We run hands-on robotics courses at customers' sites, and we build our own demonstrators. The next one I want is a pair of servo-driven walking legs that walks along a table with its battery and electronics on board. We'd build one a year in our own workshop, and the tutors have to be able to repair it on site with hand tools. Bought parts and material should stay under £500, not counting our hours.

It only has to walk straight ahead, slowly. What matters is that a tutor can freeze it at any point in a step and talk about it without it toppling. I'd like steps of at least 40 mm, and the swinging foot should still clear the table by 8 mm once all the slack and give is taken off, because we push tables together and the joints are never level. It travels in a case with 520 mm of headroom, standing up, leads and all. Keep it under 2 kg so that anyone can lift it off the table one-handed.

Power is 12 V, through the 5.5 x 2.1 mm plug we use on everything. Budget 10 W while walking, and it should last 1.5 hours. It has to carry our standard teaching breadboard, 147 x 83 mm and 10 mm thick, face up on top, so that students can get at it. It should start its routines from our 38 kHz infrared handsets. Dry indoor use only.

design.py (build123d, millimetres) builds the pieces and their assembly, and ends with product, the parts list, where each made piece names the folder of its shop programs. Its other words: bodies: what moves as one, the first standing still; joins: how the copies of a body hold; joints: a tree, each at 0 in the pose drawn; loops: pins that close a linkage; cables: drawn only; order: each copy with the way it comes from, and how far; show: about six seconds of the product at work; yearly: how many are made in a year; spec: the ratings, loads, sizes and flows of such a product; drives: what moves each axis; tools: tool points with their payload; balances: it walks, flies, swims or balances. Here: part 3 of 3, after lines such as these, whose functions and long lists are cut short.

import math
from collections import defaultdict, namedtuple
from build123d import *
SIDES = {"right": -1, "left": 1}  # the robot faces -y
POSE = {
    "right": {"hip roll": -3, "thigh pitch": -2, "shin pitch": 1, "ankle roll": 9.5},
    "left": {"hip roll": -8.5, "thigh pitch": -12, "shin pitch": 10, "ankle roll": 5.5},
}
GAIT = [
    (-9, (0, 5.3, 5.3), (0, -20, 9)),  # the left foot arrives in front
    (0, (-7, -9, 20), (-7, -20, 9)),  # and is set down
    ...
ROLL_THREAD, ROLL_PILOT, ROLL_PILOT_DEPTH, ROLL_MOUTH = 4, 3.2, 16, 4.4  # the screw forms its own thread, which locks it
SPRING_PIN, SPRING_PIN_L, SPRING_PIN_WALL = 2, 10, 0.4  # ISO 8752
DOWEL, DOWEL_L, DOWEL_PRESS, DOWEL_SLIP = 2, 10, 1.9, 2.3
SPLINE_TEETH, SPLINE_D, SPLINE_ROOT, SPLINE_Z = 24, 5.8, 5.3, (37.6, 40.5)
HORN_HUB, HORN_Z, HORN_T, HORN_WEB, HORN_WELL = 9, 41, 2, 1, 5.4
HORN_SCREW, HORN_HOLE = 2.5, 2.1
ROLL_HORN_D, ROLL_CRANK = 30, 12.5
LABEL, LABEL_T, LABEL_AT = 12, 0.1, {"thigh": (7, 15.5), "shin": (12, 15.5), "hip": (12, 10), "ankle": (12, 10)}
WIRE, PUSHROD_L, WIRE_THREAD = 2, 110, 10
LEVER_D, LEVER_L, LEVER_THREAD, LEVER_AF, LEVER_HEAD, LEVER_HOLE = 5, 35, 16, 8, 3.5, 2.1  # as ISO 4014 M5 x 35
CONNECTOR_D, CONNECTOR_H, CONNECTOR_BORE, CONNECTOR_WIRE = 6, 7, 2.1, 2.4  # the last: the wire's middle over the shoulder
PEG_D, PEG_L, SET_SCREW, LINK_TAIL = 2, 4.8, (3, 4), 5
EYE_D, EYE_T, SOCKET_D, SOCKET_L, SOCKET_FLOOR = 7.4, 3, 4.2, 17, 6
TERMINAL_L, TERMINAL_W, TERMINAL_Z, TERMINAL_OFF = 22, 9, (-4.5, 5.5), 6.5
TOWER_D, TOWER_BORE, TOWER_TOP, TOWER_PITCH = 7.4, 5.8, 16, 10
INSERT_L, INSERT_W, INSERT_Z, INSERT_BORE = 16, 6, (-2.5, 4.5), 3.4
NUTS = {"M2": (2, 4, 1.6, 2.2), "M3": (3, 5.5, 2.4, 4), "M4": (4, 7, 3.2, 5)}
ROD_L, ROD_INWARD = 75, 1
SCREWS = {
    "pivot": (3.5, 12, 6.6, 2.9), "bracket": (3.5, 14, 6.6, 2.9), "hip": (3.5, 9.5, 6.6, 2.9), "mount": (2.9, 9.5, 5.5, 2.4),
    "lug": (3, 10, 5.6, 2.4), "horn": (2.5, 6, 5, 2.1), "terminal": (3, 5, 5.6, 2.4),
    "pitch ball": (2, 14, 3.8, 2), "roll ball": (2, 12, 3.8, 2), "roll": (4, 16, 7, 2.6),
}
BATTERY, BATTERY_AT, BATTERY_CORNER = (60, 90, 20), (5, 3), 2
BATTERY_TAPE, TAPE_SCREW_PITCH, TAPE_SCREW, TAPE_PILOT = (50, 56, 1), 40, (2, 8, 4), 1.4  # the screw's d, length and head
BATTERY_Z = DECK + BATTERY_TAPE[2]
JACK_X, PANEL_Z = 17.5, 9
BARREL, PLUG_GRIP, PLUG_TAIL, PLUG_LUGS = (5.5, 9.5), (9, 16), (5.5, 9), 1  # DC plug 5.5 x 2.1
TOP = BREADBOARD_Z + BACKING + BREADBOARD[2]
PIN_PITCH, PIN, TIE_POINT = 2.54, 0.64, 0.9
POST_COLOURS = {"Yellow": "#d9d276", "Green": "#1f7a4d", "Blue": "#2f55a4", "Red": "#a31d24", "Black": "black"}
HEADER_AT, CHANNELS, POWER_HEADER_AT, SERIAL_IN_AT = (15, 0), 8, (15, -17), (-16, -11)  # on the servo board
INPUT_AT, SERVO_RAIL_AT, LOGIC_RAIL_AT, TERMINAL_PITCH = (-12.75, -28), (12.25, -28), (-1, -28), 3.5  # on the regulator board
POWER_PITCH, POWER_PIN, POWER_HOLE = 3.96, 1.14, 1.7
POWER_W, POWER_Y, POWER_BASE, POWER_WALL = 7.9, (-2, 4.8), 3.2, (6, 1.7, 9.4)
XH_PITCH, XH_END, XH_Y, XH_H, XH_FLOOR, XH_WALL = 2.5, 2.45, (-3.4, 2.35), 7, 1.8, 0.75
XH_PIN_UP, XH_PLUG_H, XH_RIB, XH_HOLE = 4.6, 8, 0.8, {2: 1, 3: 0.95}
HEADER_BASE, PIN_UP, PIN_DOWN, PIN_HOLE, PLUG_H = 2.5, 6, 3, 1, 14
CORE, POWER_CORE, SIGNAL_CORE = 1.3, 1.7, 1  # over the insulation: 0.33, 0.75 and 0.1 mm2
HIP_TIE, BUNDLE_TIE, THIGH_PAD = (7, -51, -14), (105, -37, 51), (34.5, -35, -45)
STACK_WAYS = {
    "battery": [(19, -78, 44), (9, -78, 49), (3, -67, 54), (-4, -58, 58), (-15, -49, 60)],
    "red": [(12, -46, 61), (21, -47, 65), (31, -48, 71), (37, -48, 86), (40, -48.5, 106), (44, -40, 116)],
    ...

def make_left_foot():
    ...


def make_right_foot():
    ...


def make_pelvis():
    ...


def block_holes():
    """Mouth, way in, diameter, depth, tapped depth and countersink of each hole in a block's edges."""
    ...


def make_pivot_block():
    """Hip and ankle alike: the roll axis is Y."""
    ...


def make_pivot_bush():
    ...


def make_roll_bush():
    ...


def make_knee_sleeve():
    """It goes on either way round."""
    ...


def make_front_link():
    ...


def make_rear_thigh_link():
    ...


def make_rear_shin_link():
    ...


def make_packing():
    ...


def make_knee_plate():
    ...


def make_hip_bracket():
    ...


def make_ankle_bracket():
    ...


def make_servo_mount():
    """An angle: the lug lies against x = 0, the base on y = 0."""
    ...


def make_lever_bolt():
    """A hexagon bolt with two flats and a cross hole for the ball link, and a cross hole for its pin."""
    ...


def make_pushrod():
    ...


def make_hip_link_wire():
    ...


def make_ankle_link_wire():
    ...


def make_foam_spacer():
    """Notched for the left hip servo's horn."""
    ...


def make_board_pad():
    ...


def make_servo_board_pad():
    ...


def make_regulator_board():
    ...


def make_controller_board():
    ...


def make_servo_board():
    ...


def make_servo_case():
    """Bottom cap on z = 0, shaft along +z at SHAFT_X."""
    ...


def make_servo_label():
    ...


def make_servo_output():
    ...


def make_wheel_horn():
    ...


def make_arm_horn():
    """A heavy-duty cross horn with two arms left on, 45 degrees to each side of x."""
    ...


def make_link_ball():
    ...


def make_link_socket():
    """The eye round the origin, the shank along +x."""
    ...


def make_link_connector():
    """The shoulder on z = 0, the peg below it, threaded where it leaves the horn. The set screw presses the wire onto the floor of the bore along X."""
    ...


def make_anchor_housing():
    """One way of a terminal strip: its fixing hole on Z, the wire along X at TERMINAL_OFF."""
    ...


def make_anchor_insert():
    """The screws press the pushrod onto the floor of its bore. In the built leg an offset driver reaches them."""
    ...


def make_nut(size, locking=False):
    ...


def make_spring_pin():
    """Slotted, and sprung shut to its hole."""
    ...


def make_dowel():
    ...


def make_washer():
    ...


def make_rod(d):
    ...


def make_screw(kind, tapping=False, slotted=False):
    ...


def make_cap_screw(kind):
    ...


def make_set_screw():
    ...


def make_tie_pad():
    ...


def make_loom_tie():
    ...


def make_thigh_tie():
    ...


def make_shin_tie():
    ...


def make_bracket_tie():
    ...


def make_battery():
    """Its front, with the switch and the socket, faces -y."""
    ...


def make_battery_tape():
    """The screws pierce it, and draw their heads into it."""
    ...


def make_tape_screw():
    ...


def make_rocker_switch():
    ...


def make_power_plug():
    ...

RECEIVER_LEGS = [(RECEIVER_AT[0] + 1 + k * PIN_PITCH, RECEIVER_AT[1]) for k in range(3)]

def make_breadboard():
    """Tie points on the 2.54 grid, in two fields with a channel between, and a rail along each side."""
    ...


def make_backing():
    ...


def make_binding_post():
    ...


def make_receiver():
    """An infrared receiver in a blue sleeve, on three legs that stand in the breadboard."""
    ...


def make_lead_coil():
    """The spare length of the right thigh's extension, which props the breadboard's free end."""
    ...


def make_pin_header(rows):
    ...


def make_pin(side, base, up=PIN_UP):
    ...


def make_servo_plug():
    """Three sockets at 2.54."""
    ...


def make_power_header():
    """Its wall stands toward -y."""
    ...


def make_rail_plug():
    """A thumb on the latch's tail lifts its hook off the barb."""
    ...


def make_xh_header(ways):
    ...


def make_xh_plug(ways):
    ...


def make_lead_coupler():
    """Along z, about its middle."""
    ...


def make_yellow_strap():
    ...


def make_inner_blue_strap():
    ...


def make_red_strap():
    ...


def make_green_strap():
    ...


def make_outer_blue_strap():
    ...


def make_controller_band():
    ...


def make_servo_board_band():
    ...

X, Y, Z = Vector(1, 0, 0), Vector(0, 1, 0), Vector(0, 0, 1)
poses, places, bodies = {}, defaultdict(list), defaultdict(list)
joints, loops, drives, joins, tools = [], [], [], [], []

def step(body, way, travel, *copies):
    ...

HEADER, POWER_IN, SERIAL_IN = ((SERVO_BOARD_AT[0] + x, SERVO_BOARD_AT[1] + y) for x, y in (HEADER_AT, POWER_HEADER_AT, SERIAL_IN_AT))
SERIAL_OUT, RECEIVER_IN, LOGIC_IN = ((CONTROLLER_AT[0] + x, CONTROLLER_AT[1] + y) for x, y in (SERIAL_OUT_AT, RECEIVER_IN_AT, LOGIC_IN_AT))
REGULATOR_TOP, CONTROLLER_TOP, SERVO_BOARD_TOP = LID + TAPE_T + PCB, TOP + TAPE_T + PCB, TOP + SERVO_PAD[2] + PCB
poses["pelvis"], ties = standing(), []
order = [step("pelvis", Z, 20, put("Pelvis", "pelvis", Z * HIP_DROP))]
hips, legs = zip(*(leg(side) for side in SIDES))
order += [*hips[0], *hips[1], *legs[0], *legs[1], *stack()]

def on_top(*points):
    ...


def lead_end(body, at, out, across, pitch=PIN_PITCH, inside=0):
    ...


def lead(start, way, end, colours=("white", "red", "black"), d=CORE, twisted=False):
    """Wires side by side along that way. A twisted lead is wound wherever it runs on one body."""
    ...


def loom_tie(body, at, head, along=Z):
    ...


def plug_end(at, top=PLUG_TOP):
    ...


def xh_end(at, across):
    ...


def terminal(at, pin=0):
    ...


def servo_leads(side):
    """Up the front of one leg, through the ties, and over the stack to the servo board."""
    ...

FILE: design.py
def stack_leads():
    """Battery to regulator, regulator to the two boards, the serial line and the receiver."""
    tail = (BATTERY_AT[0] + JACK_X, BATTERY_AT[1] - BATTERY[1] / 2 - PLUG_GRIP[1] - PLUG_TAIL[1], BATTERY_Z + PANEL_Z)
    lead(lead_end("pelvis", tail, -Y, X, POWER_CORE, PLUG_GRIP[1] + PLUG_TAIL[1] - PLUG_LUGS), on_top(*STACK_WAYS["battery"]), terminal(INPUT_AT), ("blue", "blue"), POWER_CORE, twisted=True)
    for colour, pin in (("red", 1), ("black", -1)):
        socket = plug_end((POWER_IN[0] + pin * POWER_PITCH / 2, POWER_IN[1]), SERVO_BOARD_TOP + POWER_BASE + PLUG_H)
        lead(terminal(SERVO_RAIL_AT, pin), on_top(*STACK_WAYS[colour]), socket, (colour,), POWER_CORE)
    lead(terminal(LOGIC_RAIL_AT), on_top(*STACK_WAYS["logic"]), xh_end(LOGIC_IN, -X), ("red", "black"), SIGNAL_CORE, twisted=True)
    lead(xh_end((SERIAL_OUT[0] - XH_PITCH, SERIAL_OUT[1]), X), on_top(*STACK_WAYS["serial"]), plug_end((SERIAL_IN[0] - PIN_PITCH, SERIAL_IN[1])), ("green",), SIGNAL_CORE)
    strips = lead_end("pelvis", (RECEIVER_LEGS[1][0], RECEIVER_LEGS[1][1] + 2 * PIN_PITCH, TOP), Z, -X)
    lead(xh_end(RECEIVER_IN, X), on_top(*STACK_WAYS["receiver"]), strips, ("yellow",) * 3, SIGNAL_CORE)


cables, couplers = [], []
for side in SIDES:
    servo_leads(side)
stack_leads()
loom_tie("pelvis", BUNDLE_TIE, -Y)
order += [step("pelvis", -Y, 30, c) for c in reversed(couplers)]

for tie, holder, how in ties:
    order.append({"put": [tie], "in_place": "tied"})
    if holder:
        joins.append([tie, holder, how])


def copies(piece, shape):
    return [place * shape for place in places[piece]]


if __name__ == "__main__":
    assembly = Compound(children=[
        *copies("Pelvis", make_pelvis()),  # Pelvis
        *copies("Right foot", make_right_foot()),  # Right foot
        *copies("Left foot", make_left_foot()),  # Left foot
        *copies("Pivot block", make_pivot_block()),  # Pivot block
        *copies("Pivot bush", make_pivot_bush()),  # Pivot bush
        *copies("Roll bush", make_roll_bush()),  # Roll bush
        *copies("Knee sleeve", make_knee_sleeve()),  # Knee sleeve
        *copies("Front link", make_front_link()),  # Front link
        *copies("Rear thigh link", make_rear_thigh_link()),  # Rear thigh link
        *copies("Rear shin link", make_rear_shin_link()),  # Rear shin link
        *copies("Packing", make_packing()),  # Packing
        *copies("Knee plate", make_knee_plate()),  # Knee plate
        *copies("Hip bracket", make_hip_bracket()),  # Hip bracket
        *copies("Ankle bracket", make_ankle_bracket()),  # Ankle bracket
        *copies("Servo mount", make_servo_mount()),  # Servo mount
        *copies("Lever bolt", make_lever_bolt()),  # Lever bolt
        *copies("Pushrod", make_pushrod()),  # Pushrod
        *copies("Hip link wire", make_hip_link_wire()),  # Hip link wire
        *copies("Ankle link wire", make_ankle_link_wire()),  # Ankle link wire
        *copies("Foam spacer", make_foam_spacer()),  # Foam spacer
        *copies("Board pad", make_board_pad()),  # Board pad
        *copies("Servo board pad", make_servo_board_pad()),  # Servo board pad
        *copies("Regulator board", make_regulator_board()),  # Regulator board
        *copies("Controller board", make_controller_board()),  # Controller board
        *copies("Servo board", make_servo_board()),  # Servo board
        *copies("Servo case", make_servo_case()),  # Servo case
        *copies("Servo output", make_servo_output()),  # Servo output
        *copies("Servo label", make_servo_label()),  # Servo label
        *copies("Wheel horn", make_wheel_horn()),  # Wheel horn
        *copies("Arm horn", make_arm_horn()),  # Arm horn
        *copies("Link ball", make_link_ball()),  # Link ball
        *copies("Link socket", make_link_socket()),  # Link socket
        *copies("Link connector", make_link_connector()),  # Link connector
        *copies("Link set screw", make_set_screw()),  # Link set screw
        *copies("Anchor housing", make_anchor_housing()),  # Anchor housing
        *copies("Anchor insert", make_anchor_insert()),  # Anchor insert
        *copies("M3 rod", make_rod(3)),  # M3 rod
        *copies("M4 rod", make_rod(4)),  # M4 rod
        *copies("M2 nut", make_nut("M2")),  # M2 nut
        *copies("M3 nut", make_nut("M3")),  # M3 nut
        *copies("M4 nut", make_nut("M4")),  # M4 nut
        *copies("M2 locknut", make_nut("M2", locking=True)),  # M2 locknut
        *copies("Spring pin", make_spring_pin()),  # Spring pin
        *copies("Dowel", make_dowel()),  # Dowel
        *copies("M3 locknut", make_nut("M3", locking=True)),  # M3 locknut
        *copies("M4 locknut", make_nut("M4", locking=True)),  # M4 locknut
        *copies("M3 washer", make_washer()),  # M3 washer

        *copies("Pivot screw", make_screw("pivot", tapping=True)),  # Pivot screw
        *copies("Bracket screw", make_screw("bracket", tapping=True)),  # Bracket screw
        *copies("Hip screw", make_screw("hip", tapping=True)),  # Hip screw
        *copies("Mount screw", make_screw("mount", tapping=True)),  # Mount screw
        *copies("Lug screw", make_screw("lug")),  # Lug screw
        *copies("Horn screw", make_screw("horn")),  # Horn screw
        *copies("Terminal screw", make_screw("terminal")),  # Terminal screw
        *copies("Pitch ball screw", make_cap_screw("pitch ball")),  # Pitch ball screw
        *copies("Roll ball screw", make_cap_screw("roll ball")),  # Roll ball screw
        *copies("Roll screw", make_screw("roll", slotted=True)),  # Roll screw
        *copies("Tie pad", make_tie_pad()),  # Tie pad
        *copies("Thigh tie", make_thigh_tie()),  # Thigh tie
        *copies("Shin tie", make_shin_tie()),  # Shin tie
        *copies("Bracket tie", make_bracket_tie()),  # Bracket tie
        *copies("Loom tie", make_loom_tie()),  # Loom tie
        *copies("Battery", make_battery()),  # Battery
        *copies("Battery tape", make_battery_tape()),  # Battery tape
        *copies("Tape screw", make_tape_screw()),  # Tape screw
        *copies("Rocker switch", make_rocker_switch()),  # Rocker switch
        *copies("Power plug", make_power_plug()),  # Power plug
        *copies("Breadboard", make_breadboard()),  # Breadboard
        *copies("Breadboard backing", make_backing()),  # Breadboard backing
        *copies("Yellow post", make_binding_post()),  # Yellow post
        *copies("Green post", make_binding_post()),  # Green post
        *copies("Blue post", make_binding_post()),  # Blue post
        *copies("Red post", make_binding_post()),  # Red post
        *copies("Black post", make_binding_post()),  # Black post
        *copies("Infrared receiver", make_receiver()),  # Infrared receiver
        *copies("Lead coil", make_lead_coil()),  # Lead coil
        *copies("Servo header", make_pin_header(CHANNELS)),  # Servo header
        *copies("Pin header", make_pin_header(1)),  # Pin header
        *copies("Header pin", make_pin(PIN, HEADER_BASE)),  # Header pin
        *copies("Power pin", make_pin(POWER_PIN, POWER_BASE)),  # Power pin
        *copies("Power header", make_power_header()),  # Power header
        *copies("Rail plug", make_rail_plug()),  # Rail plug
        *copies("Logic header", make_xh_header(2)),  # Logic header
        *copies("Signal header", make_xh_header(3)),  # Signal header
        *copies("Signal pin", make_pin(PIN, XH_FLOOR, XH_PIN_UP)),  # Signal pin
        *copies("Logic plug", make_xh_plug(2)),  # Logic plug
        *copies("Signal plug", make_xh_plug(3)),  # Signal plug
        *copies("Servo plug", make_servo_plug()),  # Servo plug
        *copies("Lead coupler", make_lead_coupler()),  # Lead coupler
        *copies("Controller band", make_controller_band()),  # Controller band
        *copies("Servo board band", make_servo_board_band()),  # Servo board band
        *copies("Yellow strap", make_yellow_strap()),  # Yellow strap
        *copies("Inner blue strap", make_inner_blue_strap()),  # Inner blue strap
        *copies("Red strap", make_red_strap()),  # Red strap
        *copies("Green strap", make_green_strap()),  # Green strap
        *copies("Outer blue strap", make_outer_blue_strap()),  # Outer blue strap
    ])


def stride(frame):
    roll, *legs = frame
    return {f"{side} {name}": to - drawn for side, angles in zip(SIDES, legs) for (name, drawn), to in zip(POSE[side].items(), (*angles, -roll - angles[0]))}


def made(folder, material, finish):
    return {"folder": folder, "material": material, "finish": finish}


def bought(name, finish, material, grams, **more):
    return {"bought": name, "finish": finish, "material": material, "grams": grams, **more}


def thread(male, d, pitch, start, end):
    return {"male": male, "d": d, "pitch": pitch, "from": list(start), "to": list(end)}


SERVO = "standard hobby servo 6 V 0.54 N m with potentiometer and driver board"
BALL_LINK = "M2 ball link"
TERMINAL = "screw terminal strip 30 A, one way"
PACK = "lithium-ion battery 12 V 1.8 Ah, high-rate cells for 8 A, with protection circuit, thermistor and rocker switch"
SOLDERLESS = "solderless breadboard 147 x 83 with five binding posts"
HEADER_STRIP, POWER_STRIP, XH_HEADER = "pin header 2.54 mm, 3 A a pin", "JST VH power header with lock wall, two pins at 3.96 mm, 10 A", "JST XH shrouded header 2.5 mm, 3 A a pin"
YELLOW_ZINC = "brass"
WHITE, BLACK = "#f2f2f4 plastic", "#141416 plastic"

product = {
    "name": "Servo-driven bipedal walking legs",
    "yearly": 1,
    "pieces": {
        "Pelvis": made("pelvis", "HDPE", WHITE),
        "Left foot": made("left_foot", "HDPE", WHITE),
        "Right foot": made("right_foot", "HDPE", WHITE),
        "Pivot block": {**made("pivot_block", "HDPE", WHITE), "threads": [
            thread(False, d, 0.8, mouth, Vector(mouth) + Vector(way) * tapped) for mouth, way, d, _, tapped, _ in block_holes() if tapped]},
        "Pivot bush": made("pivot_bush", "brass C360", "brass"),
        "Roll bush": made("roll_bush", "brass C360", "brass"),
        "Knee sleeve": made("knee_sleeve", "brass C360", "brass"),
        "Front link": made("front_link", "HIPS", BLACK),
        "Rear thigh link": made("rear_thigh_link", "HIPS", BLACK),
        "Rear shin link": made("rear_shin_link", "HIPS", BLACK),
        "Packing": made("packing", "HIPS", BLACK),
        "Knee plate": made("knee_plate", "aluminium 5052-H32", "aluminium"),
        "Hip bracket": made("hip_bracket", "aluminium 5052-H32", "aluminium"),
        "Ankle bracket": made("ankle_bracket", "aluminium 5052-H32", "aluminium"),
        "Servo mount": made("servo_mount", "acetal (POM)", BLACK),
        "Lever bolt": {**made("lever_bolt", "free-cutting steel 11SMnPb30", "zinc steel"), "threads": [thread(True, LEVER_D, 0.8, (0, 0, -LEVER_L), (0, 0, LEVER_THREAD - LEVER_L))]},
        **{piece: {**made(piece.lower().replace(" ", "_"), "steel C45", "blackened steel"), "threads": [thread(True, WIRE, 0.4, (0, 0, 0), (0, 0, WIRE_THREAD))]}
           for piece in ("Pushrod", "Hip link wire", "Ankle link wire")},
        "Foam spacer": made("foam_spacer", "foam", "#232326 plastic"),
        "Board pad": made("board_pad", "foam", BLACK),
        "Servo board pad": made("servo_board_pad", "foam", BLACK),
        "Regulator board": made("regulator_board", "FR4", "green"),
        "Controller board": made("controller_board", "FR4", "green"),
        "Servo board": made("servo_board", "FR4", "green"),
        "Servo case": bought(SERVO, BLACK, "ABS", 36),
        "Servo output": bought(SERVO, BLACK, "PA6", 2, threads=[thread(False, HORN_SCREW, 0.45, (0, 0, SPLINE_Z[1]), (0, 0, SPLINE_Z[1] - SCREWS["horn"][1]))]),
        "Servo label": bought(f"self-adhesive paper label {LABEL} x {LABEL}", WHITE, "card", 0.01),
        "Wheel horn": bought(f"servo wheel horn {ROLL_HORN_D}, 24-tooth spline", BLACK, "PA6", 1.5),
        "Arm horn": bought("heavy-duty servo arm horn, 24-tooth spline", BLACK, "PA6-GF30", 1.6),
        "Link ball": bought(BALL_LINK, "steel", "brass", 0.5),
        "Link socket": bought(BALL_LINK, BLACK, "PA6", 0.3, threads=[thread(False, WIRE, 0.4, (SOCKET_L, 0, 0), (SOCKET_FLOOR, 0, 0))]),
        "Link connector": bought("pushrod connector for 2 mm wire, 2 mm peg", "steel", "brass", 1.3, threads=[
            thread(True, PEG_D, 0.4, (0, 0, -PEG_L), (0, 0, -HORN_T)), thread(False, SET_SCREW[0], 0.5, (0, 0, CONNECTOR_H), (0, 0, CONNECTOR_WIRE))]),
        "Link set screw": {"bought": f"ISO4026 M{SET_SCREW[0]}x{SET_SCREW[1]}"},
        "Anchor housing": bought(TERMINAL, "#dcdcd8 plastic", "HDPE", 1.5),
        "Anchor insert": bought(TERMINAL, "brass", "brass", 4, threads=[
            thread(False, 3, 0.5, (k * TOWER_PITCH / 2, TERMINAL_OFF, INSERT_Z[1]), (k * TOWER_PITCH / 2, TERMINAL_OFF, WIRE / 2)) for k in (-1, 1)]),
        "M3 rod": {"bought": f"ROD M3x{ROD_L}"},
        "M4 rod": {"bought": f"ROD M4x{ROD_L}"},
        **{f"{size} nut": {"bought": f"ISO4032 {size}"} for size in NUTS},
        **{f"{size} locknut": {"bought": f"ISO10511 {size}"} for size in NUTS},
        "M3 washer": {"bought": "ISO7089 M3"},
        "Pivot screw": {"bought": "TAPPING 3.5x12", "finish": YELLOW_ZINC},
        "Bracket screw": {"bought": "TAPPING 3.5x14", "finish": YELLOW_ZINC},
        "Hip screw": {"bought": "TAPPING 3.5x9.5", "finish": YELLOW_ZINC},
        "Mount screw": {"bought": "TAPPING 2.9x9.5", "finish": YELLOW_ZINC},
        "Lug screw": {"bought": "ISO7045 M3x10"},
        "Horn screw": {"bought": "ISO7045 M2.5x6"},
        "Terminal screw": {"bought": "ISO7045 M3x5"},
        "Pitch ball screw": {"bought": "ISO4762 M2x14"},
        "Roll ball screw": {"bought": "ISO4762 M2x12"},
        "Roll screw": bought("ISO 1207 slotted cheese head screw M4 x 16", "zinc steel", "steel", 2, threads=[thread(True, ROLL_THREAD, -0.7, (0, 0, 0), (0, 0, -SCREWS["roll"][1]))]),
        "Spring pin": bought(f"ISO 8752 spring pin {SPRING_PIN} x {SPRING_PIN_L}", "blackened steel", "spring steel", 0.15),
        "Dowel": {"bought": f"ISO2338 {DOWEL}x{DOWEL_L}"},
        "Tie pad": bought("self-adhesive cable tie base 22 x 22", "#e8e8e2 plastic", "PA6", 1),
        **{piece: bought("cable tie 2.5 x 100", BLACK, "PA6", 0.2, flexible=True) for piece in ("Thigh tie", "Shin tie", "Bracket tie", "Loom tie")},
        "Battery": bought(PACK, "#45484f plastic", "ABS", 150),
        "Battery tape": bought("flat hook-and-loop tape 50 wide, one half self-adhesive", "black fabric", "fabric", 2),
        "Tape screw": {"bought": f"WOOD {TAPE_SCREW[0]}x{TAPE_SCREW[1]}"},
        "Rocker switch": bought(PACK, BLACK, "PA6", 4),
        "Power plug": bought("high-current DC plug 5.5 x 2.1, 8 A", BLACK, "PVC", 4),
        "Breadboard": bought(SOLDERLESS, "#eef0ee plastic", "ABS", 95),
        "Breadboard backing": bought(SOLDERLESS, "#b9b25c plastic", "foam", 4),
        **{f"{colour} post": bought(SOLDERLESS, f"{finish} plastic", "ABS", 3) for colour, finish in POST_COLOURS.items()},
        "Infrared receiver": bought("infrared receiver 38 kHz 5 V in a sleeve", "#3fa9cf plastic", "PC", 1),
        "Lead coil": bought("servo extension lead 3 x 0.33 mm2, spare length in a coil", "black rubber", "PVC", 12),
        "Servo header": bought(HEADER_STRIP, BLACK, "PA6", 0.5),
        "Pin header": bought(HEADER_STRIP, BLACK, "PA6", 0.06),
        "Header pin": bought(HEADER_STRIP, "brass", "brass", 0.04),
        "Power header": bought(POWER_STRIP, BLACK, "PA6", 0.2),
        "Power pin": bought(POWER_STRIP, "brass", "brass", 0.13),
        "Rail plug": bought("JST VH power plug with latch, two pins at 3.96 mm, 10 A", BLACK, "PA6", 1),
        "Logic header": bought(XH_HEADER, BLACK, "PA6", 0.2),
        "Signal header": bought(XH_HEADER, BLACK, "PA6", 0.25),
        "Signal pin": bought(XH_HEADER, "brass", "brass", 0.03),
        "Logic plug": bought("JST XH plug, two pins at 2.5 mm, 3 A", BLACK, "PA6", 0.2),
        "Signal plug": bought("JST XH plug, three pins at 2.5 mm, 3 A", BLACK, "PA6", 0.3),
        "Servo plug": bought("servo plug, three pins at 2.54 mm, 3 A", BLACK, "PA6", 0.5),
        "Lead coupler": bought("servo extension plug and socket, three pins, 3 A", BLACK, "PA6", 1.2),
        **{piece: bought("rubber band 3 x 1", "#c8b070 rubber", "rubber NR", 0.6) for piece in ("Controller band", "Servo board band")},
        **{f"{name} strap": bought("hook-and-loop strap 12 x 200", f"{finish} fabric", "fabric", 1.5) for name, finish in (
            ("Yellow", "#d8bd1c"), ("Inner blue", "#2a22b8"), ("Red", "#b0121c"), ("Green", "#17744a"), ("Outer blue", "#2a22b8"))},
    },
    "bodies": {name: bodies[name] for name in poses},
    "joins": joins,
    "joints": joints,
    "loops": loops,
    "drives": drives,
    "tools": tools,  # the soles; no payload is rated
    "balances": True,
    # Rails:  12 V, 8 A: battery, its rocker switch (the only stop), DC plug, blue pair (0.75 mm2), 7 A fuse on the regulator board, which opens only if that board fails.
    #         6 V, 8 A: synchronous step-down converter on the regulator board, red and black wires (0.75 mm2), keyed and latched rail plug, servo board.
    #         A servo takes about 0.45 A at its rated torque and 1 A stalled. All eight stalled take 8 A, which is 4.2 A from a full pack and 5.3 A from a flat one (9.6 V).
    #         The converter limits at 11 A. Its board loses about 0.7 W with all eight at rated torque and 2 W stalled; a temperature switch stops it while the board is over 75 C.
    #         5 V, 0.1 A: linear regulator on the regulator board, twisted red and black pair, logic plug, controller board.
    # Servos: each holds its own driver and potentiometer, and takes 6 V, ground and its pulse through one three-wire lead (0.33 mm2) from the servo board:
    #         channels 0 and 1 left and right ankle roll, 2 and 3 hip roll, 4 and 5 thigh pitch, 6 and 7 shin pitch. There are no brakes.
    #         The hip servos' own leads reach the board; the six others plug into an extension, the right thigh's by way of its coil.
    #         Each channel has a self-resetting fuse that holds 1.1 A and trips by 2.2 A, under its plug's 3 A. Plus is the middle pin, so a reversed servo plug does no harm.
    # Inputs: the infrared receiver, through its breadboard strips, three yellow wires and a signal plug, to the controller board;
    #         the controller's serial output, through a signal plug and the green wire, to the servo board; the rails' ground is its return. The binding posts are spare.
    "cables": cables,
    "order": order,
    "show": [{"move": move, "seconds": 0.65} for move in (*map(stride, GAIT), {d["joint"]: 0 for d in drives})],
    "spec": {"grams": 1850, "size": [None, None, 450], "volts": 12, "watts": 10, "run_hours": 1.5},
}
